**Background**

Children from 8 years up play indoor battle games with radio-controlled robots. Our range lacks a walking one that shoots. We need a six-legged spider battle robot that fires soft, water-swollen gel beads at its rival. The 2.4 GHz handset already exists and is not part of this job.

**Goals**

- Walk at 60 mm/s or more on smooth floors.
- Take up any new heading at 90 degrees a second or more, with no limit to the number of turns.
- Fire 7 to 8 mm beads at 3 a second or more, and reach a target 4 m away.
- Aim from level to at least 25 degrees up, with a visible aiming spot.
- Carry at least 100 beads.
- Sense hits, show three lives, and stop at the third hit.

**Constraints**

- Volume: 100,000 a year.
- Factory cost: 25 US dollars without the handset.
- Size in play: stands on a 450 mm deep shelf and walks under a 400 mm high table.
- Mass: at most 1.3 kg with cells and beads.
- Supply: four AA cells, 6 V, each up to 14.5 mm across and 49.2 to 50.5 mm long. At most 8 W while walking and turning.
- Safety: bead energy at the muzzle below 0.08 J, and the aiming light in laser Class 1. The cell door opens only with a tool, and its fasteners stay with it.
- Beads drip. Their water must not reach motors or circuits, or rust anything.
- Children will press on the robot and twist it by hand. That must not break it.
- We are a plastic toy maker. Our tool room builds two-part moulds with straight slides, and assembly is by hand with screwdrivers, without welding.

## Design

### What one foot has to carry

At the 1.3 kg limit the robot weighs 12.8 N. Three feet share it while the other three swing, so each carries 4.3 N. With the foot 107 mm outside the hip, that is 4.3 × 0.107 = 0.46 N m at each hip. This number, the turning rate and the cost decide the layout.

### Six legs, one motor

| Question | Option | Result at the brief's limits |
|---|---|---|
| Moving the legs | Two servos a leg | 0.46 N m needs 40 g servos: 12 × 40 = 480 g, over a third of the mass. At 2 dollars each they take 24 of the 25 dollars |
| | One motor for each side | To turn, the legs must step round: 29 mm at a 149 mm radius is 11 degrees a step, or 27 degrees a second at 2.4 steps |
| | **One motor in a turret, moving two tripods** | The turret sets the heading; no leg has a motor or wire |
| Cells | In the hub | Needs a slip ring for up to 2 A |
| | **In the turret** | No wire crosses the turning joint, but the mass sits high |
| Launcher | On top of the head | Its pivot rises to about 285 mm, and the hopper to about 415 mm with the barrel raised |
| | **Beside the head** | Passes under the table |
| Shins | Splayed 45 degrees | Feet at 135 + 128 × 0.71 = 226 mm: 452 mm across before any armour |
| | **Near upright** | About 364 mm over the armour |

### Turning a crank into steps in any direction

Two crank gears in the turret carry pins with a 3.5 mm throw. A follower hangs on both cranks on each side, so it circles but stays upright. The followers work half a turn apart, and each carries a tripod plate on a swivel.

The plates must not turn with the turret, or they would twist the legs. Each has a guide ring that slides on two fixed rods, as in an Oldham coupling.

Each plate carries the balls for three push rods, 26 mm inside the hips. The foot moves about four times as far as the plate in every direction:

- up and sideways, 107/26 = 4.1
- in and out, through a rocker and the shin, (10/9) × (128/35) = 4.1

A step is 2 × 3.5 × 4.1 = 29 mm. At 72 rpm, two steps a turn give about 70 mm/s. A 3 mm throw would give 59.

### Drives

Each standing foot loads its ball with 4.3 × 4.1 = 17.5 N, so a plate is pulled down with 52 N.

| Axis | Needs | Has |
|---|---|---|
| Walking | 52 N × 3.5 mm = 0.18 N m, plus friction | 0.3 N m from a 4 W motor, 113:1 |
| Turret | Below 0.1 N m on balls (estimate), plus 52 N × 0.3 × 12 mm = 0.19 N m where the upper plate rubs on its swivel | 0.4 N m, 351:1 |
| Lift blade | 1.1 N × 58 mm = 0.06 N m (estimated launcher mass) | 0.15 N m, 1,134:1 with a worm that holds the angle |
| Firing | 4.8 N × 6 mm = 0.029 N m, plus friction | 0.12 N m at stall, 36:1 |

On a plain plastic face the turret would need 52 N × 0.3 × 35 mm = 0.55 N m. It therefore runs on 18 steel balls of 4 mm.

One step gear of 30 and 10 teeth serves in seven places, which saves tools. The last walking pinion passes 0.3 N m / 12.6 mm = 24 N, and 38 N at stall. In acetal its teeth would see some 44 MPa at every pass, so the last two walking stages get brass pinions pressed into acetal wheels.

The turret and lift trains have slip clutches for twisting hands. Walking and firing stall instead, and a resettable fuse for each motor cuts them off.

### Soft, wet ammunition

Flywheels would have to grip a slippery bead that varies by 1 mm. A spring piston pushes air behind it instead.

- The 14 mm piston sweeps about 2.6 cm³ in 17 mm, against 1.7 cm³ in the 45 mm inner barrel.
- The spring works from 3.2 to 4.8 N and stores 4 N × 17 mm = 0.068 J. I expect about half to reach the bead.
- A cam moves a separate nozzle. It lets one bead fall in, then closes the feed before the piston goes.
- The hopper's trough falls at 37 degrees, so 6 degrees remain with the barrel 31 degrees up.
- Water leaves through a hole in the launcher's belly. Collars shield the motor and its leads, and the launcher's springs, gear axles and screws are stainless.

### Pieces, materials and processes

| Pieces | Material | Process and what it asks |
|---|---|---|
| Shells, hub, turret, armour | ABS | Moulded; 1.6 mm walls, 1 degree of draft, halves open at the joint |
| Rods, plates, rockers, foot pads, most gears | Acetal | Moulded; slides dry or greased |
| Followers | Glass-filled nylon | Moulded; one slide for the upright |
| Crank gears | Glass-filled PBT | Moulded |
| Guide rings, nozzle, tappet, lift blade | Nylon | Moulded |
| Hopper, lenses, hit paddle | Polycarbonate | Moulded |
| Brass pinions, worm | Brass | Turned; the pinions also hobbed |
| Cell contacts | Spring stainless | Stamped |
| Inner barrel | Aluminium tube | Sawn and tumbled |
| Springs | Stainless wire | Coiled |

At 100,000 a year moulds pay for themselves, and screws, snaps and cement avoid welding.

Bought parts include one 260 and three 130 motors, cells, balls, pins, screws, O-ring, speaker, switches, lamps and a Class 1 laser module.

### Leads

All circuits turn with the turret. The main board's sockets face up, and each kind of load has its own plug; only the motors' leads can be swapped. The launcher's four leads hang in a slack loop behind its pivot and unplug at the turret's back.

### Building and opening it

1. Lay the balls and turret on the hub, then screw on the ring gear that holds the turret down.
2. Fit the yaw, walking and lift drives from above.
3. Fit the tripod plates and guide rods from below.
4. Hang each finished leg by its long upper trunnion, screw its rod to the plate, then close the hub with its base.
5. Fit the deck, battery box, main board, head and launcher.

The shin shields pull off by hand. The launcher comes away with one pin and one plug.

### Check against the brief

| Target | Verdict |
|---|---|
| 60 mm/s | 70 by geometry; to be tested, as feet slip |
| 90 degrees/s | 110 with the motor at 6,400 rpm; to be tested under load. Endless turns: met, as neither stop nor wire limits the joint |
| 3 shots/s | 3.3 at 200 rpm; to be tested |
| 4 m reach, below 0.08 J | Energy met by the spring alone: one coiled 10% too strong stores 4.4 N × 17 mm = 0.075 J, which is below the limit even if all of it reaches the bead. A spring of 7.6 N on average would store 0.13 J and not guarantee the limit. The softer one gives an estimated 0.03 J and only 16 to 18 m/s, so the 4 m is to be tested |
| Level to 25 degrees, with a spot | Met: −4 to 31, with a laser 26 mm above the bore |
| 100 beads | Met: 33 g is about 180 beads of 7 mm, or 120 of 8 mm |
| Hits and lives | Three lamps and a paddle switch; sensitivity to be tested. The stop at the third hit isn't shown: the controller's software must count hits and cut the drives |
| 450 mm shelf | Met: about 380 mm with the knees swung out |
| 400 mm table | Met: 335 mm with the launcher raised, about 349 mm at the top of a step, and 388 mm if a hand has tipped the launcher right up |
| 1.3 kg | Not shown yet: an estimated 1.15 kg plus 33 g of beads is 1.18 kg, only 9% below the limit. The pieces' masses must be summed from the model |
| Four AA cells | Met. Length: 51.6 mm bay with sprung contacts. Width: the door's ribs leave 14.65 mm; if they were 0.3 mm higher, a 14.5 mm cell would press on them by 0.15 mm |
| 8 W | Met by estimate: (0.7 + 0.3 + 0.15) A × 6 V = 6.9 W. All four motors together draw about 12 W |
| Class 1 light | Met by the bought module's rating |
| Cell door | Met: two captive screws |
| Water kept out, no rust | Not met yet, and to be tested once the parts named here are changed. Zinc-plated steel would rust in the launcher's water, so its gear axles and screws are stainless, which costs a little more. The walking and turret drives share its 16 mm axle, but a plated 18 mm one also fits there, and the 2.2 mm screws come in both finishes: all of these must become stainless. So must the tilt pin, and the firing motor's steel shaft needs a shield |
| Hand loads | To be tested; a stop tooth ends each thigh's lift, and two drives slip. The buyer must name the force, and the tooth and trunnions be worked out for it |
| 25 dollars | Not costed: pieces, bought parts and labour must be priced before release; one walking motor, the shared step gear and no position sensors serve it |

These weak spots stay open:

- A loaded foot skids in and out as its thigh rocks, so the pads are hard and smooth. Carpet will slow it. If slip costs too much speed on smooth floors, the cranks need more throw.
- Only friction holds the heading. If it drifts, the controller must brake the turret's motor.
- The hopper has no stirrer, and its slope is small at full elevation. Unless it feeds 3 beads a second there, its core needs a steeper roof.
- With the barrel raised, water runs back to the springs. The belly's only drain is at its front, so it needs another at the rear, led clear of the deck.

design.py (build123d, millimetres) builds the pieces and their assembly, and ends with product, the parts list, where each made piece names the folder of its shop programs. Its other words: bodies: what moves as one, the first standing still; joins: how the copies of a body hold; joints: a tree, each at 0 in the pose drawn; flexible: thin and springy; stops: copies that meet at the end of a range; loops: pins that close a linkage; couples: gears, screws, belts and cables; followers: pushed along until they touch; springs: their two ends; cables: drawn only; order: each copy with the way it comes from, and how far; show: about six seconds of the product at work; prop: only held or worked on; yearly: how many are made in a year; spec: the ratings, loads, sizes and flows of such a product; drives: what moves each axis; tools: tool points with their payload; balances: it walks, flies, swims or balances. Part 1 of 4:

FILE: design.py
"""Six-legged radio-controlled battle walker with a gel-bead launcher."""

import math
from functools import cache
from itertools import combinations

from build123d import *


# ---- Mouldings and fastenings
WALL = 1.6
DRAFT = 1.0
FILLET, ROOT_FILLET = WALL / 2, 0.6  # inside corners between walls, and at the roots of ribs
SHUT_OFF = 3.0  # draft of notches and windows, where steel shuts on steel
GATE_POCKET = 0.6  # room for a gate's vestige between two faces that run on each other
PIN = 3.0  # steel pivot pins
PIN_RUN = 3.2
PIN_GRIP = 2.97
AXLE = 2.0  # steel gear axles, and the motors' shafts
AXLE_RUN = 2.15
AXLE_GRIP = 1.98
KNURL_GRIP, GLUE_GAP, PEG_PLAY = 0.05, 0.06, 0.15  # a knurled shaft is so much larger than its hole, a cemented or plugged peg smaller
BARB = 0.55
PILOT, CLEAR, HEAD_ROOM, BOSS = 1.7, 2.5, 4.8, 4.8  # for 2.2 tapping screws
BIG_PILOT, BIG_CLEAR, BIG_HEAD_ROOM, BIG_BOSS = 2.0, 2.9, 5.4, 5.6  # for 2.6 tapping screws

# ---- Legs: x outward, z up; thigh sizes from the hip, shin sizes from the knee
LEGS = 6
HIP_R, HIP_Z = 42, 112
KNEE = (93, 16)
SHIN_PIN = (3, -35)
FOOT = (14, -128)
ROCKER_AT, ROCKER_ARM = (96, -9), 9
ROD_LEVER = 26  # from the hip to the ball
ROD_SLANT = 6  # keeps the foot level as it reaches in and out
ROD_TRAVEL, ROD_THICK, ROD_PEG, ROD_TOP, ROD_BELLY = 4.2, 3.6, (78, 0), 6.5, -7
BALL_D, EYE_D, EYE_HOLE = 5, 8, 3.6
GIMBAL_W, GIMBAL_LOW, GIMBAL_HIGH, GIMBAL_DEPTH, GIMBAL_BAR = 34, -27.5, 29, 6, 2.2
GIMBAL_HEAD, GIMBAL_HEAD_DEPTH = 3.2, 9  # the top bar carries the leg's load to the hub
TRUNNION, TRUNNION_TOP, TRUNNION_POINT = 4, 7, 3.9  # diameter, and the upper and lower one's length
LIFT_RANGE, STOP_HALF, STOP_Z = 10, 3, 22.6  # a tooth on the gimbal ends the thigh's lift
HIP_HALF, THIGH_HALF, SHIN_HALF, COVER_HALF = 12.5, 6, 10, 15.2
HIP_DRUM = [(-6, -24, 5), (25, -24, 24), (25, 25, 24), (-6, 25, 5)]
THIGH_BEAM = [(15, -21), (88, -26), (105, -27, 5), (108.5, -8, 12), (108, 9, 4), (100, 12), (100, 23, 6), (86, 23, 6), (86, 11.5), (15, 10)]
THIGH_SCREWS = [(40, -13), (68, -13)]
COVER_PEGS, COVER_PEG = [(28, -13), (53, -14)], 2.6
COVER_TONGUE = (50, -19.4, 56, -18.1)
COVER_EDGE = [(9, -8, 14), (15, -22, 5), (35, -23.5), (37, -26), (45, -26), (47, -23), (62, -21), (74, -17, 2), (83, 7, 3), (80, 19), (36, 19), (33, 14.5), (17, 7, 14)]
SHIN_EDGE = [(7, -127, 5), (21, -127, 5), (26, -85, 60), (31, -50, 60), (31, -20, 20), (21, 9, 7), (-2, 15, 12), (-11, 11, 4.5), (-7.5, 3.5), (-9.5, -4, 4.5), (-3, -10), (-3, -28), (-4.5, -39, 5),
             (2, -45, 6), (8, -66, 60), (10.5, -105, 80)]
SHIN_DOWELS, DOWEL_SLOT = [(14, 3), (22, -38), (16.5, -100)], 0.3  # the first locates the halves; the others have so much room each way along the shin
SHIN_RIVETS = [(1.5, -17.5), (10, -48)]
SHIN_BEAK = [(-11.6, 9.2), (-7, 8.2), (-3, 13.6), (-7.4, 12.8)]
SHIELD_ROWS = [(22, 18, 16), (7, 25, 16.2), (-8, 32, 16.4), (-23, 36.5, 16.5), (-38, 37.2, 16.4), (-53, 36.4, 16), (-68, 35, 15.4), (-83, 32.8, 14.5), (-98, 29.8, 13.4), (-113, 26.4, 12.2), (-128, 22.8, 11)]  # z, front, half width
SHIELD_FLARE = 0.42
SHIELD_EDGE = [(14.5, -123, 2), (21.4, -125.9), (23, -126), (60, -120), (60, 14), (19.2, 20), (16.6, 19.4), (21, -7), (19.5, -27), (21, -34), (20.5, -39), (16.5, -41), (16, -49), (19.5, -56), (15, -59), (14.5, -68), (18, -74), (12.5, -77),
               (12, -84), (15.5, -92), (16, -108)]
SHIELD_STUDS = [(-23, 45), (-67, 41.6), (-108, 32.8)]  # z, and the spine's height there
SHIELD_PEG, SHIELD_HOOK, HOOK_X, HOOK_ROOT = 5, (-36.6, -31.6), 23, 36

# ---- Hub: heights from the floor
HUB_R, POST_R, POST_D = 49, 45, 6.6
BASE_Z, CAGE_Z, RIM_Z, RACE_Z = 84, 141.5, 148.4, 149
COLLAR_R, RING_SCREW_R, RING_Z, RING_FACE = 32, 29, 151.2, 3.1
RACE_R, RACE_BALLS, RACE_BALL, RACE_GROOVE = 35.2, 18, 4, 0.6
BUSH, BUSH_PLAY = 1, 0.2  # the acetal ring that spaces the balls and backs them sideways
GUIDE_R, GUIDE_ANGLE, GUIDE_LENGTH = 30, 150, 58  # two rods keep the guide rings from turning
STUB_R, STUB_D, STUB_SKEW = 26.5, 4.6, 60  # two stubs on each tripod plate slide in its guide ring, at this angle to the rods
GUIDE_RING, GUIDE_THICK, LOWER_RING_Z = (22.5, 25.5), 2.4, 96.2
SPOOL_NECK, SPOOL_RIM, SPOOL_HALF = 4.9, 1.2, 2.55
BALL_R, BALL_POST, BALL_POST_Z = HIP_R - ROD_LEVER, 5.2, HIP_Z + 4
UPPER_Z, UPPER_THICK, SWIVEL_D, SWIVEL_SLOT = 132.1, 3.6, 23.2, (9, 20.8)
LOWER_Z, LOWER_THICK, STEM_D = 117.3, 3.6, 5.6
SWIVEL_SCREWS, SWIVEL_CORES = [(-8, 0), (8, 0)], [(x, y) for x in (-7.4, 7.4) for y in (-4.6, 4.6)]

# ---- Gears
MODULE, SHIFT, BACKLASH = 0.6, 0.35, 0.05
PINION, WHEEL, CRANK_TEETH, RING_TEETH, BLADE_TEETH, SECTOR_WHEEL = 10, 30, 42, 130, 42, 40
WHEEL_FACE, STEP_LENGTH, LAYER = 2.6, 6, 3.05
# The walking drive's last two stages have brass pinions, whose teeth are turned down to a spline and pressed into an acetal wheel
BRASS_LENGTH, BRASS_BORE, BRASS_TIP, BRASS_CHAMFER = 5.6, 2.1, MODULE * (PINION + 2 * SHIFT + 1.7), 0.3
SPLINE_D, SPLINE_LENGTH, SPLINE_ROOT, SPLINE_GRIP = 6.8, 2.2, 5.6, 0.04
CRANK_PILOT, CRANK_GATE = 2.15, (0.2, 4.2)
STEP = MODULE * (PINION + WHEEL) / 2
# Three curved leaves press their noses into a fluted hub, and slip at 0.0075 N m; a click bends them to 26 MPa
CLUTCH_HUB, CLUTCH_FLUTES, CLUTCH_LIFT, CLUTCH_RAMP, CLUTCH_GATE_R = 6, 12, 0.35, 32, 1.65
LEAF_R, LEAF_THICK, LEAF_SPAN, LEAF_GAP = 5.6, 0.8, 90, 0.7
WORM_D, WORM_LENGTH, WORM_BORE, WORM_CHAMFER = 7, 8, 1.95, 0.5
WORM_LEAD, WORM_ROOT, WORM_TIP, WORM_GROOVE = math.pi * MODULE, WORM_D / 2 - 1.25 * MODULE, WORM_D / 2 + 0.9 * MODULE, 0.44
MOTOR_130, MOTOR_260, MOTOR_TAGS, MOTOR_TAG = (20, 15, 25), (23.8, 23.8, 27), 7, 2.4
MOTOR_SCREWS = [(0, -8.5), (0, 8.5)]  # M2, in the 260's face

# ---- Turret: x to its left, y to its rear, heights from the floor
HEADING = -30
DRUM_R, FLOOR_Z, TUB_Z, DECK_Z, STEP_Z = 48, RACE_Z + 2, 188.4, 190, 199
LEFT_X, RIGHT_X, BACK_Y, BOX_Y = 50, -63, 49, -5
NOSE_X, NOSE_Z, NOSE_FACE, NOSE_END = -10, 179, -50, -81
FRONT_RIB, FRONT_RIB_W = [(8.5, 170), (26, 170)], 2.6
THROW, CRANK_Z, CASE_HALF, CRANK_FACE, JOURNAL, CRANK_PIN, CRANK_SHOULDER = 3.5, 170, 8.4, 8.9, 11.4, 4.4, 4.4
FOLLOWER_X, FOLLOWER_HALF, FOLLOWER_FEET = 13, 7.8, (3.4, 4)  # outer face, half the neck's width, the upper and the lower one's foot
KEEPER_Z, KEEPER_X, KEEPER_THICK = 150, FOLLOWER_X + 0.08, 3.6  # a bar outside each follower takes its tilting moment off the crank pins
CRANK_SPREAD = 19 * 360 / (PINION + CRANK_TEETH)  # a whole number of teeth lies between the two meshes
WALK_TURNS, WALK_SCREWS, WALK_FEET = (45, 3, -12), [(0, -11), (39.6, 19.4), (-28.5, 11)], [(0, -43.4, 160), (-12.5, 44, 174)]
WALK_REST = (13, 41, 169.5)
YAW_ANGLE, YAW_TURNS, YAW_PLATE_Z, YAW_FEET = 25, (108, -122), 164, [(43.5, -2), (21, 40)]
BLADE_X, BLADE_AT, BLADE_THICK, BLADE_PIVOT, BLADE_RANGE, BLADE_SILL = -55, (-12, 181), 3.6, 5, (-20, 50), 183.6
BLADE_EDGE = [(-2, -5, 4), (8, -4), (6.6, 9.5), (-6, 25, 40), (-32, 36.2, 20), (-48.5, 36.4, 2), (-51.5, 34, 1.5), (-21, 11)]
TILT_TURNS, TILT_PARTING, TILT_SCREWS, TILT_FEET = (-13, 40), -45.4, [(-22.6, 171.6), (27, 178.4)], [(-31.2, 170), (44, 171.6)]
DECK_SCREWS = [(-58.5, 44.5), (42, 44.5), (-31, -31.7), (33.6, -30.8)]
SPEAKER_AT, SPEAKER_D = (16, 182), 27
CELL_D, CELL_LENGTH, CELL_PITCH = 14.3, 50.3, 14.9  # AA
BATTERY_X, BATTERY_Z, BAY_GAP, BAY_LENGTH, BAY_DEPTH, DOOR_SCREWS = -11, 170.2, 1.2, 51.6, 15.4, [(-34.4, 6), (34.4, -6)]
DOOR_THREAD, DOOR_SCREW_LENGTH, DOOR_SHANK, DOOR_RELIEF, NUT_FLATS, NUT_THICK, NUT_Z = 2.5, 10, 1.9, 5.7, 5, 2, 10  # captive M2.5 screws in steel nuts
BATTERY_SCREWS = [(BATTERY_X - CELL_PITCH, 158), (BATTERY_X + CELL_PITCH, 158), (BATTERY_X, 191.4)]  # two into the tub, one into the deck
STRIP, CONTACT_HEIGHT, CONTACT_PILOT, WINDOW_LOW, TAIL = 0.2, 15.2, 1.6, 3.9, (2.8, 5)
# A tongue presses a cell of 49.2 to 50.5 with 1.5 to 3.5 N, and lies flat on its rib before it yields
TONGUE_W, TONGUE_ROOT, TONGUE_LENGTH, TONGUE_ANGLE, TONGUE_BEND, TONGUE_PRELOAD = 6, 14, 9.2, 3, 1, 6.5
SWITCH_Y, SOCKET_X, SOCKET_SIZE, PLUG_OUT = 33, -50, (10, 4.4), 7  # the power switch in the right wall, the launcher's socket in the rear one

# ---- Head: x from its own middle plane
HEAD_X = 23
HELMET_ROWS = [(-28.5, 246.5, 251, 2.5), (-26, 245, 254.5, 7), (-21, 244.5, 258, 12.5), (-12, 245, 262.5, 18), (0, 246, 267, 22), (13, 246, 271.5, 24.5), (27, 244, 276.5, 25.5), (41, 241, 280, 25.5),
               (52, 241, 280, 24), (61, 244, 276, 19.5), (66, 249, 271, 12), (68, 257, 263, 2.5)]  # y, lowest, highest, half width
PLINTH = [(0, -42.4, 186), (10, -38, 186), (17, -28, 186), (17, -20, 186), (0, -20, 186), (0, -42, 196), (9.6, -37.6, 196), (16.4, -28, 196), (0, -39, 200), (8, -35, 199.5), (15, -27, 199.2), (15, -20, 199.2), (0, -19, 200)]
COLLAR = [(0, -36, 186), (15, -29.5, 186), (26.6, -5, 186), (26.6, 59, 186), (0, 60.5, 186), (26.6, -5, 199), (0, -31, 222), (9, -25, 221), (21, -7, 221), (25, 5, 220), (25, 56, 218), (0, 57, 221), (0, -29, 226)]
SKULL = [(0, 2, 214), (22, 4, 215), (23.5, 44, 215), (0, 47, 214), (24.5, 10, 232), (24, 56, 232), (0, 60, 232), (0, 6, 256), (20, 12, 254), (20, 58, 254), (0, 62, 256)]
BROW = [(0, -30.5, 247), (0, -28.5, 243), (0, -28, 252), (22.4, -4, 244.6), (23.6, -2, 249.5), (25.4, 20, 248), (25.2, 36, 260), (20, 0, 257), (0, 39, 265), (0, 22, 245)]
CREST = [(0, 12, 268), (0, 35, 275), (0, 22, 273.5), (17, 10, 262), (15, 21, 271.6), (15.6, 31, 273.6), (19.4, 35, 267), (0, 22, 262)]
EAR_PLATE = [(26, 17, 245), (27.5, 36, 257.5), (27, 45, 261), (29, 63, 251), (28.5, 50, 240), (27.5, 33, 229), (26, 16, 226), (0, 12, 249), (0, 35, 265), (0, 48, 268), (0, 64.4, 251), (0, 51, 236), (0, 33, 223), (0, 11, 221)]
CHEEK_FIN = [(22.5, -4, 234), (25.8, 19, 248), (24.6, 7, 220), (26.4, 20, 224), (18, -5, 234), (18, 19, 250), (18, 6, 218), (18, 22, 222)]
VISOR_LOW, VISOR_HIGH, VISOR_BACK = 220, 248, 15  # its rim passes over the main board's plugs
VISOR = [(0, -23.5, 210), (0, -27.5, 256), (19, -1.7, 210), (21.3, -3.2, 256)]  # its face, run on past its edges
VISOR_POCKET = [(0, -24.6, 219.5), (0, -27, 248.5), (19.7, -2.2, 219.9), (21.1, -3.1, 248.1), (21.1, 15.1, 219.9), (22.4, 15.1, 248.1), (0, 15.6, 219.5), (0, 15.6, 248.5)]
CHIN_RIB = [(0, -29, 203), (10, -27.8, 205), (13, -21.6, 224), (7, -27, 225), (0, -27.6, 225.6), (0, -22, 224.6), (12, -19, 223), (10, -23, 205)]
SHOULDER = [(20, -7, 221), (21, -7, 215.6), (24.2, -3, 220), (24.8, -3, 217), (26.6, 8, 214.6), (26.6, 16, 219), (20, 16, 221), (20, 8, 213)]
HELMET_GILLS = [((13, 268.4), (23, 271.6), 15.4), ((12, 265.6), (23, 269.2), 19.8)]  # both ends, and the x of the upright face that ends it above
BROW_SEAM, COLLAR_SEAM, SEAM_W, SEAM_DEPTH = [(-19, 254.2), (2, 260.4), (29, 267.2), (40, 266.2)], [(-11, 205.6), (-2, 200.2)], 0.8, 0.5
CHIN_LOUVRES, SIDE_WINDOW = (210.5, 214, 217.5), [(3.2, 200.8), (11, 200.8), (3.2, 205.8)]
EYE_SLITS = [[(5, 239.5), (9, 236), (15.5, 235.5), (18.6, 241.8), (12, 241)], [(5.5, 231.5), (8, 227.5), (18.5, 225), (15, 230), (10, 232)]]
EAR_CAPS = [((53, 267.4), 12.6, 24.8, 29), ((50, 228.8), 16, 24.6, 29)]  # centre, diameter, seat, face
VENT_Y, VENT_Z, VENT_SEAT, VENT_PEGS = (17, 52), 209.6, 27, (24, 43)
JAW_BAR = ((15.6, -30.5, 195), (24.2, -8.5, 220))
CROWN_AT, CROWN_SLOPE, CROWN_PITCH = (26.5, 271), 18, 15.5
HEAD_SCREWS, ARCH_W = [(-16, 194.6), (43, 203.6), (36, 252), (-2, 259.5)], 6  # the first two pass the deck's arches
PADDLE_AT, PADDLE_LEAN, PADDLE_HALF, PADDLE_RANGE, BUTTON_Z = (-39.5, 194.5), 6, 9, 6, 212
COG_HOLE, COG_HOLE_D = (2.6, 19), 2
BOARD_Z, BOARD_SIZE, BOARD_Y, BOARD_HOLES = 209.4, (40, 54, 1.6), 18, [(-16, -17), (16, -17), (-16, 13), (16, 13)]  # it lies with its sockets up and its other parts down
LIGHT_BOARD, LIGHT_EARS, AERIAL_AT = (12, 44, 1.2), (16, 13.2), (-17.3, 23.5)  # the light board's ears lie between the head's two ribs
LIGHT_PADS = [(2.8 * (k - 1.5), -19.4) for k in range(4)]  # a lead for each lamp, and their common plus
XH, PH, ZH, PICOBLADE = 2.5, 2, 1.5, 1.25  # the pitches of three JST series and of one by Molex
SOCKETS = {"battery": (-4.2, 4, 2, XH), "tilt": (3.5, 4, 2, PH), "launcher": (12.5, 4, 4, PH), "walk": (-4, -8, 2, PH), "yaw": (3.5, -8, 2, PH), "speaker": (11, -8, 2, PICOBLADE),
           "crown": (-9, -22.6, 4, PICOBLADE), "hit": (-2, -22.6, 2, ZH), "eyes": (7.1, -22.6, 4, ZH)}  # x and y on the main board, ways, pitch; only the three motors' sockets are alike

# ---- Launcher: from its pivot, lying level
TILT_AT, TILT_RANGE = (-43, 36, 205), (-7, 69.5)  # the blade sets -4 to 31; a hand lifts it until it meets the deck
BELLY_Z, BORE_Z, GUN_FRONT, GUN_HALF, GUN_BACK = 5, 22, -93, 31.5, 9
DRUM_AT, GUN_DRUM_R, GUN_TOP, GUN_DRUM_Z, HOPPER_R, HOPPER_Z = (0, -41), 31, 35, 47, 34.5, 104
MUZZLE_Y, LASER_Z, LASER_FRONT, LASER_BACK = -168, 48, -142, -75
TAB_ANGLE, TAB_HIGH = 52, 4.5  # the drum's front rises into a notch in the hopper's foot, and clocks it
LOOM_AT, MOTOR_HOLE, DRAIN_AT = (-12.4, BORE_Z), (-17, -37), (0, -88)  # where the leads pass the rear wall and the hopper's floor, and water the belly, ahead of the turret
# The beads are soft and swell to 7 to 8: all fall through the feed, and all seal in the inner barrel. They leave at 16 to 18 m/s, with 0.03 J
BEAD_D, FEED_D, FEED_Y, FEED_TOP, FUNNEL_R, CHAMBER_D = 7, 8.6, -63, 40, 6.7, 8.3
SEAT_Y, SEAT_LENGTH, INNER_BARREL_D, INNER_BARREL_LENGTH = -68.2, 4, 10, 45
NOZZLE_Y, NOZZLE_FLANGE, NOZZLE_TRAVEL, FINGER_Y = (-69.1, -54), 10, 10.7, (-67.3, -65.9)  # the nozzle's tip and the seat of its flange
CYLINDER_D, CYLINDER_Y, SEAL_ID, SEAL_CORD, SEAL_ROOT = 14, (-49.5, -28.3), 11.5, 1.5, 10.9
RACK_X, RACK_TEETH, SECTOR_TEETH, SECTOR_SHIFT, SECTOR_Y, SECTOR_REST, PISTON_END, PISTON_WING, STROKE = 6.6, 4, 12, 0.3, -14.5, -30, -15, 8.4, 18.9  # module 1
CAM_HUB, CAM_R, CAM_LOBE, CAM_Z = 2.3, 7.8, (-20, 45), (13.6, 16.4)  # the lobe lets the nozzle shut 15 degrees before the sector lets the piston go
TAPPET_HALF, TAPPET_Z, FIN_Y = 2, (10, 12.8), (SECTOR_Y - 3, SECTOR_Y - 1)
FIRE_TURNS, FIRE_WHEEL_Z, FIRE_MOTOR_Z = (-80, -100, 160), 30.2, 42
SPRING_D, SPRING_WIRE, SPRING_COILS, SPRING_FREE, SPRING_Y = 6.8, 0.5, 23.5, 88, (CYLINDER_Y[0] + 2, 5.8)  # 3.2 N at home, 4.8 N cocked: 10% too strong, it still stores less than 0.08 J
RETURN_D, RETURN_WIRE, RETURN_COILS, RETURN_FREE, RETURN_Z = 5.5, 0.4, 9.5, 27, sum(TAPPET_Z) / 2  # the tappet's spring, 1 N shut and 2.9 N open
CORE_R, CORE_Z, CORE_SLOPE, CORE_BANK, CHUTE_LEAN = 26.3, 62, 37, 42, 17  # the core's roof still falls towards the chute with the barrel 31 degrees up
CORE_SCREWS, LID_SKIRT, LID_BARB = [(-17, -47), (19, -47)], 5, 0.45
GUN_SCREWS, CRADLE_SCREWS, CRADLE_X = [(-25, -85), (25, -85), (-17.6, 1.5), (19.5, 1.5)], [(9.8, -64), (9.8, -22)], (-9, 15)

TOP, FRONT, SIDE = Plane.XY, Plane.XZ, Plane.YZ


# ---- Features
def polar(radius, angle, about=(0, 0)):
    return (about[0] + radius * math.cos(math.radians(angle)), about[1] + radius * math.sin(math.radians(angle)))


def rect(x0, y0, x1, y1, radius=0):
    return [(x0, y0, radius), (x1, y0, radius), (x1, y1, radius), (x0, y1, radius)]


def hexagon(across, at=(0, 0)):
    return [polar(across / math.sqrt(3), 60 * k, at) for k in range(6)]


def lean(height, draft=DRAFT):
    return abs(height) * math.tan(math.radians(draft))


def around(*circles):
    """The corners of a belt that runs counter-clockwise round circles (x, y, radius)."""
    lines = []
    for (x0, y0, r0), (x1, y1, r1) in zip(circles, circles[1:] + circles[:1]):
        lines.append(math.atan2(y1 - y0, x1 - x0) - math.acos((r0 - r1) / math.hypot(x1 - x0, y1 - y0)))
    corners = []
    for (x, y, r), a, b in zip(circles, lines[-1:] + lines, lines):
        turn = (b - a) % math.tau
        if turn > 1.5 * math.pi:
            return around(*(c for c in circles if c != (x, y, r)))
        parts = 1 + (turn > 2.5)
        corners += [(*polar(r / math.cos(turn / parts / 2), math.degrees(a + turn * (k + 0.5) / parts), (x, y)), r) for k in range(parts)]
    return corners


def trace(corners, z, inset):
    """For each corner (x, y[, radius]) of an outline drawn in by inset: where its arc starts, its middle, its end, its centre and its angle."""
    points = [Vector(c[0], c[1], z) for c in corners]
    hand = math.copysign(1, sum(a.cross(b).Z for a, b in zip(points, points[1:] + points[:1])))
    out = []
    for k, corner in enumerate(corners):
        u, v = (points[k] - points[k - 1]).normalized(), (points[(k + 1) % len(points)] - points[k]).normalized()
        turn = math.atan2(u.cross(v).Z, u.dot(v))
        way = math.copysign(1, turn)
        left = Vector(-u.Y - v.Y, u.X + v.X) / (1 + u.dot(v))
        tip = points[k] + left * (hand * inset)
        radius = max(corner[2] - inset * hand * way, 0) if len(corner) > 2 and corner[2] else 0
        run, centre = radius * math.tan(abs(turn) / 2), tip + left * (way * radius)
        out.append((tip - u * run, centre + (tip - centre).normalized() * radius if radius else None, tip + v * run, centre, math.degrees(turn)))
    return out


def outline(corners, z=0, inset=0):
    arcs, edges = trace(corners, z, inset), []
    for (start, middle, end, _, _), after in zip(arcs, arcs[1:] + arcs[:1]):
        edges += [Edge.make_three_point_arc(start, middle, end)] if middle else []
        edges += [Edge.make_line(end, after[0])] if (after[0] - end).length > 1e-5 else []
    return Wire(edges)


def pad(corners, z0, z1, on=TOP, inset=0, draft=DRAFT, edge=0):
    """The outline extruded from z0, where it is widest, to z1 with draft; edge rounds the far rim."""
    far = inset + lean(z1 - z0, draft)
    if not draft:
        solid = Solid.extrude(Face(outline(corners, z0, inset)), (0, 0, z1 - z0))
    else:
        low, high = trace(corners, z0, inset), trace(corners, z1, far)
        faces = [Face(outline(corners, z0, inset)), Face(outline(corners, z1, far))]
        for k, (a, b) in enumerate(zip(low, high)):
            if a[1]:
                faces.append(Face.revolve(Edge.make_line(a[0], b[0]), abs(a[4]), Axis(a[3], (0, 0, a[4]))))
            if (a[0] - low[k - 1][2]).length > 1e-5:
                faces.append(Face(Wire.make_polygon([low[k - 1][2], a[0], b[0], high[k - 1][2]])))
        solid = Solid(Shell(faces)).fix()
    if edge:
        solid = solid.fillet(edge, solid.faces().sort_by(Axis.Z)[-1 if z1 > z0 else 0].edges())
    return solid.transform_shape(on.reverse_transform)


def turned(profile, at=(0, 0), on=TOP):
    """A profile of corners (radius, z[, corner radius]) revolved about the normal through at."""
    section = Face(outline(profile)).transform_shape(FRONT.reverse_transform)
    return Solid.revolve(section, 360, Axis.Z).transform_shape(Plane(on.from_local_coords(at), on.x_dir, on.z_dir).reverse_transform)


def peg(at, d, z0, z1, on=TOP, draft=DRAFT, lead=0, edge=0):
    """A round boss or core pin, d across at z0, with draft towards z1 and a lead-in or a rounded edge there."""
    tip = d / 2 - lean(z1 - z0, draft)
    end = [(tip, z1 - math.copysign(abs(lead), z1 - z0)), (tip - lead, z1)] if lead else [(tip, z1, edge)]
    return turned([(0, z0), (d / 2, z0), *end, (0, z1)], at, on)


def bore(at, d, z0, z1, on=TOP, lead=0):
    """A straight hole or seat; lead flares its mouth at z1."""
    return peg(at, d, z0, z1, on, 0, -lead)


def pilot(at, d, z0, z1, on=TOP):
    """The cored hole that a tapping screw enters at z1."""
    return peg(at, d + 0.1, z1, z0, on, 0.55)


def block(x0, y0, z0, x1, y1, z1):
    return pad(rect(x0, y0, x1, y1), z0, z1, draft=0)


def notch(x0, y0, x1, y1, z0, z1):
    """A notch or window that one half of the mould reaches through: so large at z1, and leaning open towards z0."""
    return pad(rect(x0, y0, x1, y1), z0, z1, inset=-lean(z1 - z0, SHUT_OFF), draft=SHUT_OFF)


def rib(corners, root, tip, draft=0.55):
    """A rib or collar that stands on a level wall at root, with a rounded foot."""
    body = pad(corners, root, tip, draft=draft) + pad(corners, root, root - math.copysign(0.3, tip - root), inset=-ROOT_FILLET - 0.1, draft=0)
    foot = next(face for face in body.faces() if face.inner_wires())
    return body.solid().fillet(ROOT_FILLET, foot.inner_wires()[0].edges())


def cove(at, d, z, on=TOP):
    """The rounded foot of a drum that is d across where it stands on a wall at z."""
    foot = d / 2
    return turned([(0, z - 0.3), (foot + 1.2, z - 0.3), (foot + 1.2, z), (foot, z, FILLET), (foot - lean(1.2), z + 1.2), (0, z + 1.2)], at, on)


def bar(a, b, width):
    """The corners of a round-ended bar or slot from a to b."""
    return around((*a, width / 2), (*b, width / 2))


def seam(points, width):
    """The corners of a groove, so high, along a line that runs mostly level."""
    return [(u, v - width / 2) for u, v in points] + [(u, v + width / 2) for u, v in reversed(points)]


def facets(points, wall=0, across=None):
    """The faceted body spanned by points, and by their mirror images if across names an axis; with wall, the room inside it."""
    points = [Vector(p) for p in points]
    if across:
        points += [Vector(*(-v if n == across else v for n, v in zip("xyz", p))) for p in points if tuple(p)["xyz".index(across)]]
    with BuildPart() as body:
        ConvexPolyhedron(points)
    if not wall:
        return body.part.solid()
    planes, corners, faces = [(f.normal_at(), f.normal_at().dot(f.center()) - wall) for f in body.faces()], [], []
    for (a, p), (b, q), (c, r) in combinations(planes, 3):
        if abs(det := a.dot(b.cross(c))) > 1e-7:
            corner = (b.cross(c) * p + c.cross(a) * q + a.cross(b) * r) / det
            if all(n.dot(corner) < d + 1e-7 for n, d in planes) and all((corner - other).length > 1e-5 for other in corners):
                corners.append(corner)
    for normal, distance in planes:
        if len(rim := [c for c in corners if abs(normal.dot(c) - distance) < 1e-6]) > 2:
            on = Plane(sum(rim, Vector()) / len(rim), z_dir=normal)
            faces.append(Face(Wire.make_polygon(sorted(rim, key=lambda c: math.atan2(on.to_local_coords(c).Y, on.to_local_coords(c).X)))))
    return Solid(Shell(faces)).fix()


def grown(room):
    """A room made larger by FILLET all round, which rounds the inside corners that it leaves."""
    return room.solid().offset_3d([], FILLET, kind=Kind.ARC)


def cut(*solids):
    add(list(solids), mode=Mode.SUBTRACT)


def keep(solid):
    add(solid, mode=Mode.INTERSECT)


def teeth(count, shift, module=MODULE, span=None):
    """An involute gear's face with a tooth on +x; span: the first and last tooth of a sector."""
    pitch = module * count / 2
    base, root = pitch * math.cos(math.radians(20)), pitch - module * (1.25 - shift)
    tip = pitch + module * (shift + (0.85 if shift > 0 else 1))
    involute = lambda r: math.tan(a := math.acos(min(base / r, 1))) - a
    half = (module * (math.pi / 2 + 2 * shift * math.tan(math.radians(20))) - BACKLASH) / (2 * pitch) + involute(pitch)
    spot = lambda r, k, way: polar(r, 360 * k / count + way * math.degrees(half - involute(r)))
    start, numbers, edges = max(base, root), range(span[0], span[1] + 1) if span else range(count), []
    for k in numbers:
        for way in (-1, 1):
            edges.append(Edge.make_three_point_arc(spot(start, k, way), spot((start + tip) / 2, k, way), spot(tip, k, way)))
            edges += [Edge.make_line(spot(root, k, way), spot(start, k, way))] if start > root else []
        edges.append(Edge.make_line(spot(tip, k, -1), spot(tip, k, 1)))
        after = numbers[0] + count if k == numbers[-1] else k + 1
        edges.append(Edge.make_three_point_arc(spot(root, k, 1), polar(root, 180 * (k + after) / count), spot(root, after, -1)))
    return Face(Wire(edges))


def gear(count, shift, z0, z1, on=TOP, module=MODULE, span=None):
    return Solid.extrude(teeth(count, shift, module, span).translate((0, 0, z0)), (0, 0, z1 - z0)).transform_shape(on.reverse_transform)


def motor_outline(size, play=0):
    """The section of a motor's can: round, with two flats on the 130."""
    with BuildSketch() as can:
        Circle(size[0] / 2 + play)
        Rectangle(size[0] + 4, size[1] + 2 * play + (size[0] == size[1]), mode=Mode.INTERSECT)
    return can.sketch.face()


def can(size, z0, z1, on=TOP, play=0):
    return Solid.extrude(motor_outline(size, play).translate((0, 0, z0)), (0, 0, z1 - z0)).transform_shape(on.reverse_transform)


def level(at, z=0):
    """A level plane with its origin at this place."""
    return Plane((*at, z))


# ---- Where the gears stand
CRANK_REACH = MODULE * (PINION + CRANK_TEETH) / 2
CRANK_Y, WALK_3 = polar(CRANK_REACH, 90 - CRANK_SPREAD / 2)[0], (0, polar(CRANK_REACH, 90 - CRANK_SPREAD / 2)[1])
WALK_2 = polar(STEP, WALK_TURNS[0], WALK_3)
WALK_1 = polar(STEP, WALK_TURNS[1], WALK_2)
WALK_MOTOR = polar(STEP, WALK_TURNS[2], WALK_1)
WALK_GEARS = [(WALK_3, BRASS_LENGTH - STEP_LENGTH), (WALK_2, LAYER), (WALK_1, 2 * LAYER)]  # axle, and the x of the wheel's back
YAW_3 = polar(MODULE * (PINION + RING_TEETH) / 2, YAW_ANGLE)
YAW_2, YAW_MOTOR = (polar(STEP, turn, YAW_3) for turn in YAW_TURNS)
YAW_GEARS = [(at, RING_Z + 0.2 + STEP_LENGTH + k * LAYER) for k, at in enumerate((YAW_3, YAW_2, YAW_3))]
TILT_3 = polar(MODULE * (PINION + BLADE_TEETH) / 2, TILT_TURNS[0], BLADE_AT)
TILT_2 = polar(STEP, TILT_TURNS[1], TILT_3)
TILT_GEARS = [(at, TILT_PARTING + WHEEL_FACE / 2 - (2 - k) * LAYER) for k, at in enumerate((TILT_3, TILT_2, TILT_3))]
WORM_Z = TILT_3[1] - MODULE * (WHEEL / 2 - SHIFT) - WORM_D / 2
TILT_MOTOR_Y = TILT_3[0] + 9


# ---- Legs
def make_gimbal():
    half, head = GIMBAL_W / 2, GIMBAL_HIGH - GIMBAL_HEAD
    frame, window = rect(-half, GIMBAL_LOW, half, GIMBAL_HIGH, 1), rect(GIMBAL_BAR - half, GIMBAL_LOW + GIMBAL_BAR, half - GIMBAL_BAR, head)
    with BuildPart() as gimbal:
        add([pad(frame, 0, way * GIMBAL_DEPTH / 2, SIDE) for way in (1, -1)])
        cut(*[pad(window, way * GIMBAL_DEPTH / 2, 0, SIDE) for way in (1, -1)])
        add([pad(rect(4 - half, head - 0.1, half - 4, GIMBAL_HIGH + 0.1), 0, way * GIMBAL_HEAD_DEPTH / 2, SIDE) for way in (1, -1)])
        add(pad(rect(-STOP_HALF, STOP_Z, STOP_HALF, head + 1), 0, 0.5 - GIMBAL_HEAD_DEPTH / 2, SIDE))
        for way in (1, -1):
            add(bore((0, 0), 11, way * (half - GIMBAL_BAR + 0.3), way * (half - 0.2), FRONT))
            add(bore((0, 0), 5.6, way * (HIP_HALF + 0.2), way * (half - 1), FRONT))
        add([bore((0, 0), 5.8, z - way, z + way * 0.4) for z, way in ((GIMBAL_HIGH, 1), (GIMBAL_LOW, -1))])
        # The long upper trunnion holds the leg upright while the pointed lower one finds its hole in the base
        add([peg((0, 0), TRUNNION, GIMBAL_HIGH, GIMBAL_HIGH + TRUNNION_TOP, draft=0, lead=0.4), peg((0, 0), TRUNNION, GIMBAL_LOW, GIMBAL_LOW - TRUNNION_POINT, draft=0, lead=1.4)])
        cut(bore((0, 0), PIN_GRIP, -GIMBAL_W, GIMBAL_W, FRONT))
    return gimbal.part


def stop_notch():
    """Where the gimbal's tooth runs in the thigh."""
    stop = 90 - LIFT_RANGE - 0.2
    return pad([(-8, STOP_Z - 1.6), polar(STOP_Z - 1, stop), polar(27, stop), (-8, 27)], 0, STOP_HALF + 0.3, FRONT, -0.1, SHUT_OFF)


@cache
def thigh_half():
    """What both halves of the thigh share, on the -y side."""
    with BuildPart() as half:
        add([pad(HIP_DRUM, 0, HIP_HALF, FRONT, edge=2), pad(THIGH_BEAM, 0, THIGH_HALF, FRONT, edge=1)])
        cut(pad(HIP_DRUM, 0, HIP_HALF - WALL, FRONT, WALL, edge=0.6), pad(THIGH_BEAM, 0, THIGH_HALF - WALL, FRONT, WALL, edge=FILLET))
        cut(pad(rect(-9, ROD_BELLY - 1, -3, ROD_TOP + 1), 0, ROD_THICK / 2 + 0.3, FRONT))
        cut(stop_notch())
        guide = ROD_THICK / 2 + 0.15
        add(peg((0, 0), 6.6, HIP_HALF - 1, guide, FRONT))
        add([peg(at, 6.4, THIGH_HALF - 1, guide, FRONT) for at in (ROCKER_AT, ROD_PEG)])
        add([bore(ROD_PEG, PIN, 0, guide + 1, FRONT), peg(KNEE, 6.6, THIGH_HALF - 1, 0, FRONT)])
        add([peg(at, COVER_PEG, THIGH_HALF - 1, COVER_HALF - 0.6, FRONT, 0.5, 0.3) for at in COVER_PEGS])
        cut(*[peg(at, PIN_RUN - 0.05, face, 0, FRONT, -0.55) for at, face in (((0, 0), HIP_HALF), (KNEE, THIGH_HALF), (ROCKER_AT, THIGH_HALF))])
        x0, z0, x1, z1 = COVER_TONGUE
        cut(pad(rect(x0 - 0.2, z0 - 0.05, x1 + 0.2, z1 + BARB + 0.1), THIGH_HALF, 0, FRONT))
        # The slot in which the shin's lower pin swings
        with BuildSketch(FRONT):
            start = math.degrees(math.atan2(SHIN_PIN[1], SHIN_PIN[0])) - 25
            SlotArc(Edge.make_circle(math.hypot(*SHIN_PIN), Plane((*KNEE, 0)), start, start + 35), PIN + 0.7)
        extrude(amount=THIGH_HALF, mode=Mode.SUBTRACT)
    return half.part


def make_thigh_right():
    with BuildPart() as thigh:
        add(thigh_half())
        add([peg(at, BOSS, THIGH_HALF - 1, 0, FRONT) for at in THIGH_SCREWS])
        cut(*[pilot(at, PILOT, THIGH_HALF, 0, FRONT) for at in THIGH_SCREWS])
    return thigh.part


def make_thigh_left():
    with BuildPart() as thigh:
        add(thigh_half())
        add([peg(at, HEAD_ROOM + 2.6, THIGH_HALF - 1, 0, FRONT) for at in THIGH_SCREWS])
        cut(*[bore(at, CLEAR, 0, 2, FRONT) for at in THIGH_SCREWS], *[peg(at, HEAD_ROOM, THIGH_HALF, 1.6, FRONT) for at in THIGH_SCREWS])
        mirror(about=FRONT, mode=Mode.REPLACE)
    return thigh.part


def cover_bodies(wall):
    """The outside of both thigh covers, run on past their edge, or with wall the room in them."""
    bodies = [[(-10, 0, 15.4), (67, 0, 15.4), (-10, 12, 14.7), (55, 12, 14.7), (67, 8, 14.6), (-10, COVER_HALF, 11), (51, COVER_HALF, 11), (59, COVER_HALF, 3), (70, 8, 4), (71, 0, 4),
               (-10, COVER_HALF, -45), (59, COVER_HALF, -45), (70, 8, -45), (71, 0, -45)],
              [(60, 0, 13.9), (102, 0, 13.9), (60, 6.8, 13.5), (102, 6.8, 13.5), (60, 8.2, 12), (102, 8.2, 12), (60, 8.2, -45), (102, 8.2, -45)],
              [(38, 0, 17.4), (72, 0, 17.4), (39, 8, 17.1), (71, 6, 17.1), (35, 10, 11), (74, 6.5, 11), (34, 0, 11), (75, 0, 11), (50, 0, 2)]]
    return [facets(b, wall, "y") for b in bodies]


@cache
def make_thigh_cover_right():
    with BuildPart() as cover:
        add(cover_bodies(0))
        add(pad([(37.6, -27), (44.4, -27), (44.4, 2), (42.5, 5), (39.5, 5), (37.6, 2)], COVER_HALF - 1, COVER_HALF + 0.9, FRONT, draft=20))
        cut(*cover_bodies(WALL), block(60, -THIGH_HALF - 0.4, -30, 80, 0, 12))
        keep(pad(COVER_EDGE, 0, 20, FRONT, draft=1))
        add([peg(at, 5.2, COVER_HALF - 1, THIGH_HALF, FRONT) for at in COVER_PEGS])
        cut(*[peg(at, COVER_PEG + PEG_PLAY, THIGH_HALF - 1, COVER_HALF + 0.5, FRONT, 0.5) for at in COVER_PEGS])
        # A tongue snaps behind the thigh's wall; a blade lifts it from below
        x0, z0, x1, z1 = COVER_TONGUE
        catch = WALL - THIGH_HALF + 0.05
        add(pad(rect(*COVER_TONGUE), COVER_HALF - 1, -catch - 1.8, FRONT, draft=0.55))
        add(pad([(catch + 0.05, z0 + 0.2), (catch + 0.05, z0 - BARB), (catch + 0.5, z0 - BARB), (catch + 1.7, z0 + 0.2)], x0 + 0.3, x1 - 0.3, SIDE, draft=0))
    return cover.part


def make_thigh_cover_left():
    with BuildPart() as cover:
        add(make_thigh_cover_right())
        mirror(about=FRONT, mode=Mode.REPLACE)
    return cover.part


def make_push_rod():
    ball, head, notch = (-ROD_LEVER, 0), ROCKER_AT[0], 3.1
    with BuildPart() as rod:
        shape = [(-24, -2.4), (-8, ROD_BELLY, 8), (40, ROD_BELLY, 60), (85, -4), (88, -1.6), (head - notch, -1.6), (head - notch, 3.9, 1), (head + notch, 3.9, 1), (head + notch, -1.6),
                 (head + 6.2, -1.6, 1), (head + 6.2, 5.8, 2), (head + 2, 8.3, 4), (89, 8.3, 4), (84, 4.8), (40, ROD_TOP, 60), (-8, ROD_TOP, 8), (-24, 2.4)]
        add(pad(shape, -ROD_THICK / 2, ROD_THICK / 2, FRONT, draft=0))
        with Locations((ball[0], 0, 0)):
            Sphere(EYE_D / 2, arc_size1=-35, align=None)
            Sphere(BALL_D / 2 + 0.06, arc_size1=0, align=None, mode=Mode.SUBTRACT)
        cut(bore(ball, BALL_D + 0.12, -5, 0), bore(ball, EYE_HOLE, 0, 5))
        for at in ((0, 0), ROD_PEG):
            travel = ROD_TRAVEL - (PIN_RUN - PIN) / 2
            cut(pad(bar(polar(-travel, ROD_SLANT, at), polar(travel, ROD_SLANT, at), PIN_RUN), -3, 3, FRONT, draft=0))
    return rod.part


def make_rocker():
    with BuildPart() as rocker:
        with BuildSketch(FRONT):
            with Locations((0, ROCKER_ARM)):
                Circle(3)
            Circle(3.4)
            Polygon((-1.5, ROCKER_ARM), (-2, 0), (2, 0), (1.5, ROCKER_ARM), align=None)
            Polygon((-3, 0), (-4.9, -7), (-4.9, -9), (-3.3, -13.2), (3.3, -13.2), (4.9, -9), (4.9, -7), (3, 0), align=None)
            with Locations((0, -13)):
                SlotCenterToCenter(7.4, PIN_RUN, rotation=90, mode=Mode.SUBTRACT)
        extrude(amount=ROD_THICK / 2, both=True)
        add([peg((0, 0), PIN, 0, way * (ROD_THICK / 2 + 3), FRONT, 0, 0.3) for way in (1, -1)])
    return rocker.part


def along_x(z):
    """The plane across a peg that runs along x at this height."""
    return Plane((0, 0, z), (0, 1, 0), (1, 0, 0))


def knee_slot():
    """Where the thigh enters the shin."""
    return pad(rect(-14, -46.5, 9, 8), 0, THIGH_HALF + 0.4, FRONT, draft=SHUT_OFF)


@cache
def shin_half():
    """What both halves of the shin share, on the -y side."""
    pins, cheek = ((0, 0), SHIN_PIN), THIGH_HALF + 0.2
    with BuildPart() as half:
        add([pad(SHIN_EDGE, 0, SHIN_HALF, FRONT, edge=2.6), pad(SHIN_BEAK, 0, SHIN_HALF - 1.8, FRONT)])
        cut(pad(SHIN_EDGE, 0, SHIN_HALF - WALL, FRONT, WALL, edge=1))
        cut(knee_slot())
        for at in pins:
            add(peg(at, 6.4, SHIN_HALF - 1, cheek, FRONT))
            add(turned([(0, SHIN_HALF - 1), (4, SHIN_HALF - 1), (3.9, SHIN_HALF + 0.3), (2.4, SHIN_HALF + 1.3, 4), (0, SHIN_HALF + 1.3)], at, FRONT))
            cut(bore(at, PIN + 0.05, SHIN_HALF - 0.8, cheek, FRONT, 0.3))
        for at in SHIN_RIVETS:
            add(turned([(0, SHIN_HALF - 1), (2, SHIN_HALF - 1), (1.95, SHIN_HALF + 0.2), (1.1, SHIN_HALF + 0.8, 1.6), (0, SHIN_HALF + 0.8)], at, FRONT))
        # Seats for the shield's pegs and hooks and for the foot pad
        cut(pad(rect(HOOK_X - 1.8, SHIELD_HOOK[0] - 0.3, HOOK_X + 0.85, SHIELD_HOOK[1] + 0.3), SHIN_HALF, SHIN_HALF - BARB - 0.2, FRONT))
        for z, _ in SHIELD_STUDS[:2]:
            cut(bore((0, 0), SHIELD_PEG + 2, 24, 34, along_x(z)))
        cut(bore((FOOT[0], 0), 4, FOOT[1], FOOT[1] + 4))
        add([peg(at, 4.6, SHIN_HALF - 1, 0, FRONT) for at in SHIN_DOWELS])
    return half.part


def make_shin_right():
    with BuildPart() as shin:
        add(shin_half())
        first, *others = SHIN_DOWELS
        cut(bore(first, 2.3, 6, 0, FRONT, 0.3))
        for at in others:
            ends = [polar(way * DOWEL_SLOT, math.degrees(math.atan2(at[1] - first[1], at[0] - first[0])), at) for way in (1, -1)]
            add(pad(bar(*ends, 4.8), SHIN_HALF - 1, 0, FRONT))
            cut(pad(bar(*ends, 2.4), 0, 6, FRONT, draft=0.55))
        for z, _ in SHIELD_STUDS[:2]:
            add(pad(rect(22.4, z - 4.8, 25.6, z + 4.8), SHIN_HALF - 1, -4.4, FRONT))
            cut(bore((0, 0), SHIELD_PEG + PEG_PLAY, 22, 26, along_x(z)))
    return shin.part


def make_shin_left():
    with BuildPart() as shin:
        add(shin_half())
        add([peg(at, 2.2, 0, -2.8, FRONT, 0, 0.3) for at in SHIN_DOWELS])
        mirror(about=FRONT, mode=Mode.REPLACE)
    return shin.part


def make_foot_pad():
    """Hard and smooth: a foot slides in and out under its load at every step."""
    with BuildPart() as foot:
        add(turned([(0, 0), (2.5, 0, 2), (4.2, 0.5), (4.2, 1), (2, 1), (2, 1.1 + WALL), (2.8, 1.4 + WALL), (2.8, 4), (0, 4)]))
    return foot.part


def shield_body(wall):
    rows = [(z, front - wall * 1.06, half - wall * 0.66) for z, front, half in SHIELD_ROWS]
    back = 8 - wall
    sections = [outline([(back, -half - SHIELD_FLARE * (front - back)), (front, -half, 2.6 - wall), (front, half, 2.6 - wall), (back, half + SHIELD_FLARE * (front - back))], z) for z, front, half in rows]
    return Solid.make_loft(sections)


def hook_room(side, inner, outer, end):
    """A hook's width, from the shield's face back to end; its flanks lean, as the steel that forms its barb shuts along them."""
    return pad(rect(side * inner, SHIELD_HOOK[0] - 0.4, side * outer, SHIELD_HOOK[1] + 0.4), HOOK_ROOT, end, SIDE, draft=SHUT_OFF)

def make_shield():
    spines = [[(29, 6.5, -6), (45, 4.4, -18), (45, 4.6, -33), (41.5, 4.6, -71), (36, 5.5, -77), (28, 8.8, -79), (28, 9.2, -20)],
              [(28, 6.5, -64), (37.4, 4.2, -72), (32.4, 4.2, -113), (24, 5, -122), (20, 6.4, -120), (20, 7, -100)]]
    with BuildPart() as shield:
        add(shield_body(0))
        add([facets(s, across="y") for s in spines])
        for z, height in SHIELD_STUDS:
            add(peg((0, 0), 8.6, height - 2.2, height + 1.8, along_x(z), 3))
        for z, foot, top, out in ((-21, 34.5, 43, 11.5), (-28, 35.5, 43, 11.5), (-111, 25.5, 31, 8.5), (-116, 24.5, 28, 8)):
            add(facets([(foot, out, z - 0.8), (foot, out, z + 0.8), (top, 4, z - 0.5), (top, 4, z + 0.5)], across="y"))
        for z, front, half in (SHIELD_ROWS[4], SHIELD_ROWS[8]):
            pip = ((-3.4, 1.1, 0.6), (-0.5, 0.3, 0.45), (0.5, -2, 0.45), (-1.4, -3.4, 0.6))
            add([facets([(front + x, side * (half + y), z + way * thick) for x, y, thick in pip for way in (1, -1)]) for side in (1, -1)])
        cut(shield_body(WALL), *[grown(facets(s, WALL + FILLET, "y")) for s in spines])
        keep(pad(SHIELD_EDGE, -30, 30, FRONT, draft=0))
        for z, height in SHIELD_STUDS[:2]:
            add(peg((0, 0), SHIELD_PEG + 1.5, height - 0.5, 25.6, along_x(z), 0.55))
            add(peg((0, 0), SHIELD_PEG, 25.6, 22, along_x(z), 0, 0.4))
            cut(peg((0, 0), 2.8, 21, height - 1.5, along_x(z), 0.6))
        for z, height in SHIELD_STUDS:
            cut(pad([polar(3.1, a, (0, z)) for a in range(30, 390, 60)], height + 2, height + 0.7, SIDE, draft=5))
        for side in (1, -1):
            # Behind each upper slot a hook snaps into the shin, and lets go at a pull
            tip, free = SHIN_HALF - BARB, SHIN_HALF + 0.3
            nose = [(-1.8, free), (-0.3, tip), (0.3, tip), (1, free), (1, free + 0.7), (14, free + 0.7), (14, 13.8), (-1.8, 13.65)]
            add(hook_room(side, 8, 16, HOOK_X - 2) & pad([(HOOK_X + x, side * y) for x, y in nose], -40, -30, draft=0))
            cut(pad([(side * 8.2, -31), (side * 12.4, -31), (side * 9.1, -58), (side * 8, -58)], 40, HOOK_X + 1, SIDE, draft=0.55))
            cut(pad([(side * 6.6, -79), (side * 11, -79), (side * 6.9, -104), (side * 5.9, -104)], 22, 38, SIDE, draft=0))
    return shield.part


# ---- Hub
POSTS = [polar(POST_R, 30 + 360 / LEGS * k) for k in range(LEGS)]
HIPS = [polar(HIP_R, 360 / LEGS * k) for k in range(LEGS)]
GUIDES = [polar(way * GUIDE_R, GUIDE_ANGLE) for way in (1, -1)]
STUB_ANGLES = (GUIDE_ANGLE - STUB_SKEW, GUIDE_ANGLE + STUB_SKEW)
STUBS = [[polar(way * STUB_R, angle) for way in (1, -1)] for angle in STUB_ANGLES]
RING_ZS, RING_TRAVEL = (UPPER_Z - GUIDE_THICK - 0.1, LOWER_RING_Z), THROW / math.sin(math.radians(STUB_SKEW)) + 0.3
RACE_BALL_Z, GUIDE_TOP = RACE_Z + RACE_GROOVE - RACE_BALL / 2, RACE_Z - 4
LEDGE_Z = RACE_BALL_Z - RACE_BALL / 2 + RACE_GROOVE
RING_SCREWS = [polar(RING_SCREW_R, 90 * k) for k in range(4)]


def race_groove(side):
    """The track of the balls above (1) or below (-1) them."""
    return Solid.make_torus(RACE_R, RACE_BALL / 2 + 0.1, level((0, 0), RACE_BALL_Z - side * 0.1))


def make_hub_cage():
    top, floor, ledge = RING_Z, CAGE_Z + 2, RACE_R + 3
    with BuildPart() as cage:
        add(turned([(COLLAR_R - 2.2, CAGE_Z), (COLLAR_R - 0.2, CAGE_Z), (COLLAR_R, LEDGE_Z - 2.4, FILLET), (ledge - 1.9, LEDGE_Z - 2.4, FILLET), (ledge - 1.7, CAGE_Z), (HUB_R, CAGE_Z), (HUB_R - 0.15, RIM_Z), (HUB_R - 1.8, RIM_Z),
                    (HUB_R - 2, floor, 1), (ledge + 0.1, floor, 1), (ledge, LEDGE_Z), (COLLAR_R + 0.05, LEDGE_Z, FILLET), (COLLAR_R, top), (COLLAR_R - 2, top)]))
        cut(race_groove(-1))
        add([peg(at, BIG_BOSS, CAGE_Z, top) for at in RING_SCREWS])
        add([peg(at, 6.8, CAGE_Z, RIM_Z) for at in HIPS])
        add([peg(at, POST_D + 0.5, CAGE_Z, BASE_Z, draft=0.55) for at in POSTS])
        for k in range(LEGS):
            # A web with a fin along each edge flanks the post
            web = [(-0.6, 4.6), (0.6, 5.6), (3.2, 5.6), (3.2, 3.6), (1.6, 3.6)]
            add(pad([(POST_R + x, y) for x, y in web] + [(POST_R + x, -y) for x, y in reversed(web)], CAGE_Z, BASE_Z, Plane.XY.rotated((0, 0, 30 + 60 * k)), draft=0.55))
        add([peg(at, 6, CAGE_Z - 0.5, LEDGE_Z - 0.3) for at in GUIDES])
        cut(*[peg(at, 4.7, RIM_Z, BASE_Z + 17.5, draft=0.55) for at in POSTS])
        cut(*[pilot(at, BIG_PILOT, BASE_Z + 16, BASE_Z) for at in POSTS], *[pilot(at, BIG_PILOT, CAGE_Z, top) for at in RING_SCREWS])
        cut(*[peg(at, TRUNNION + 0.3, RIM_Z, CAGE_Z, draft=0.55, lead=-0.3) for at in HIPS], *[bore(at, PIN_GRIP, GUIDE_TOP, CAGE_Z - 0.5, lead=0.4) for at in GUIDES])
    return cage.part


def make_hub_base():
    under, seat = BASE_Z - 2, BASE_Z + 6.5
    with BuildPart() as base:
        add(turned([(0, under), (HUB_R - 0.1, under, 0.8), (HUB_R, BASE_Z), (0, BASE_Z)]))
        add(turned([(19, BASE_Z), (20.4, BASE_Z), (20.3, BASE_Z + 3), (19.1, BASE_Z + 3)]))
        add([peg(at, 7.6, under + 0.5, under - 3) for at in POSTS])
        add([peg(at, 7, BASE_Z, seat) for at in GUIDES])
        add([peg(at, 7, under + 0.5, under - 1.6) for at in HIPS])
        # A cup behind each post pilots the base
        add([(peg(at, 9, BASE_Z, BASE_Z + 2.5) & peg((0, 0), 2 * POST_R - 2, BASE_Z, BASE_Z + 2.5)) - bore(at, POST_D - 0.3, BASE_Z, BASE_Z + 2.5, lead=0.6) for at in POSTS])
        cut(*[peg(at, BIG_HEAD_ROOM, under - 3, under) for at in POSTS], *[bore(at, BIG_CLEAR, under - 1, BASE_Z) for at in POSTS])
        cut(*[bore(at, TRUNNION + 0.2, under - 1.6, BASE_Z, lead=0.5) for at in HIPS])
        cut(*[bore(at, PIN_RUN, GUIDE_TOP - GUIDE_LENGTH - 0.5, seat, lead=1) for at in GUIDES], *[peg(at, 3.6, under, BASE_Z + 0.8) for at in GUIDES])
    return base.part


def make_turret_bush():
    inner, low, high = COLLAR_R + BUSH_PLAY, LEDGE_Z - RACE_Z + 0.1, -0.3
    with BuildPart() as bush:
        add(turned([(inner, low + 0.5), (inner + 0.5, low), (RACE_R + 3.1, low), (RACE_R + 3.1, high), (inner + BUSH, high), (inner + BUSH, 1.7), (inner + BUSH - 0.3, 2), (inner - 0.05, 2)]))
        cut(*[bore(polar(RACE_R + 0.2, 360 / RACE_BALLS * k), RACE_BALL + 0.4, low, high) for k in range(RACE_BALLS)])
    return bush.part


def make_ring_gear():
    with BuildPart() as ring:
        add(gear(RING_TEETH, -SHIFT, 0, RING_FACE))
        cut(bore((0, 0), 2 * RING_SCREW_R - 5.8, 0, RING_FACE), peg((0, 0), 72, RING_FACE, 2))
        # A lip centres it in the hub's collar; the screw bosses clock it
        lip = COLLAR_R - 2.05
        add(turned([(lip - 1.4, 0), (lip - 1.3, -1.6), (lip - 0.4, -1.6), (lip - 0.02, -1.2), (lip, 0)]))
        cut(*[bore(at, BIG_BOSS + 0.1, -2, 0) for at in RING_SCREWS])
        cut(*[bore(at, BIG_CLEAR, 0, RING_FACE) for at in RING_SCREWS])
    return ring.part


def make_guide_ring():
    """The middle piece of an Oldham coupling: it slides on the rods' spools along x, and its plate slides in it askew, so the plate goes round without turning."""
    forks = [(angle + turn, radius, width + 0.2) for angle, radius, width in ((0, GUIDE_R, SPOOL_NECK), (-STUB_SKEW, STUB_R, STUB_D)) for turn in (0, 180)]
    with BuildPart() as ring:
        add(turned(rect(GUIDE_RING[0], -GUIDE_THICK / 2, GUIDE_RING[1], GUIDE_THICK / 2)))
        for angle, radius, width in forks:
            on, half = Plane.XY.rotated((0, 0, angle)), width / 2 + 2.1
            add(pad([(radius - RING_TRAVEL - half, -half, half - 0.1), (radius + RING_TRAVEL + 0.5, -half, 1.8), (radius + RING_TRAVEL + 0.5, half, 1.8), (radius - RING_TRAVEL - half, half, half - 0.1)], -GUIDE_THICK / 2, GUIDE_THICK / 2, on, draft=0))
            cut(pad(bar((radius - RING_TRAVEL, 0), (radius + 10, 0), width), -2, 2, on, draft=0))
    return ring.part


def make_guide_spool():
    inner, outer, hole = SPOOL_HALF - SPOOL_RIM, SPOOL_HALF, PIN_RUN / 2
    with BuildPart() as spool:
        add(turned([(hole, 0.5 - outer), (hole + 0.5, -outer), (4.2, -outer), (4.2, -inner), (SPOOL_NECK / 2, -inner), (SPOOL_NECK / 2, inner), (4.2, inner), (4.2, outer), (hole, outer)]))
    return spool.part


def make_upper_plate():
    top, posts, end = UPPER_Z + UPPER_THICK, [polar(BALL_R, 120 * k) for k in range(3)], RING_ZS[0] - 0.15
    with BuildPart() as plate:
        add([peg((0, 0), 39, UPPER_Z, top), pad(bar(*STUBS[0], STUB_D + 2.4), UPPER_Z, top)])
        add([peg(at, BALL_POST, UPPER_Z, BALL_POST_Z, draft=0.55) for at in posts])
        add([bore(at, STUB_D, UPPER_Z, end) for at in STUBS[0]])
        cut(bore((0, 0), SWIVEL_D + 0.2, UPPER_Z, top, lead=0.3))
        cut(*[pilot(at, PILOT, top, BALL_POST_Z) for at in posts], *[pilot(at, PILOT, top, end) for at in STUBS[0]])
    return plate.part


def make_lower_plate():
    """Its guide ring hangs below the push rods, on two long stubs."""
    top, posts, end = LOWER_Z + LOWER_THICK, [polar(BALL_R, 60 + 120 * k) for k in range(3)], RING_ZS[1] - 0.15
    shoulder = RING_ZS[1] + GUIDE_THICK + 0.1
    with BuildPart() as plate:
        add([pad(around((0, 0, 3.2), (*at, BALL_POST / 2)), LOWER_Z, top) for at in posts])
        add([pad(around((*post, 2.4), (*at, 3.1)), LOWER_Z, top) for post, at in zip(posts[1::-1], STUBS[1])])
        add([peg((0, 0), 8.8, LOWER_Z, top), peg((0, 0), 8.8, LOWER_Z, LOWER_Z - 2.2)])
        add([peg(at, BALL_POST - 0.2, LOWER_Z, BALL_POST_Z) for at in posts])
        for at in STUBS[1]:
            add([peg(at, STUB_D + 1.5, LOWER_Z, shoulder, draft=0.55), bore(at, STUB_D, shoulder, end)])
            cut(peg(at, 3, top, end + 8.5, draft=0.55), pilot(at, PILOT, end + 7.5, end))
        cut(bore((0, 0), STEM_D + 0.15, LOWER_Z - 2.2, top, lead=0.3), *[pilot(at, PILOT, top, BALL_POST_Z) for at in posts])
    return plate.part
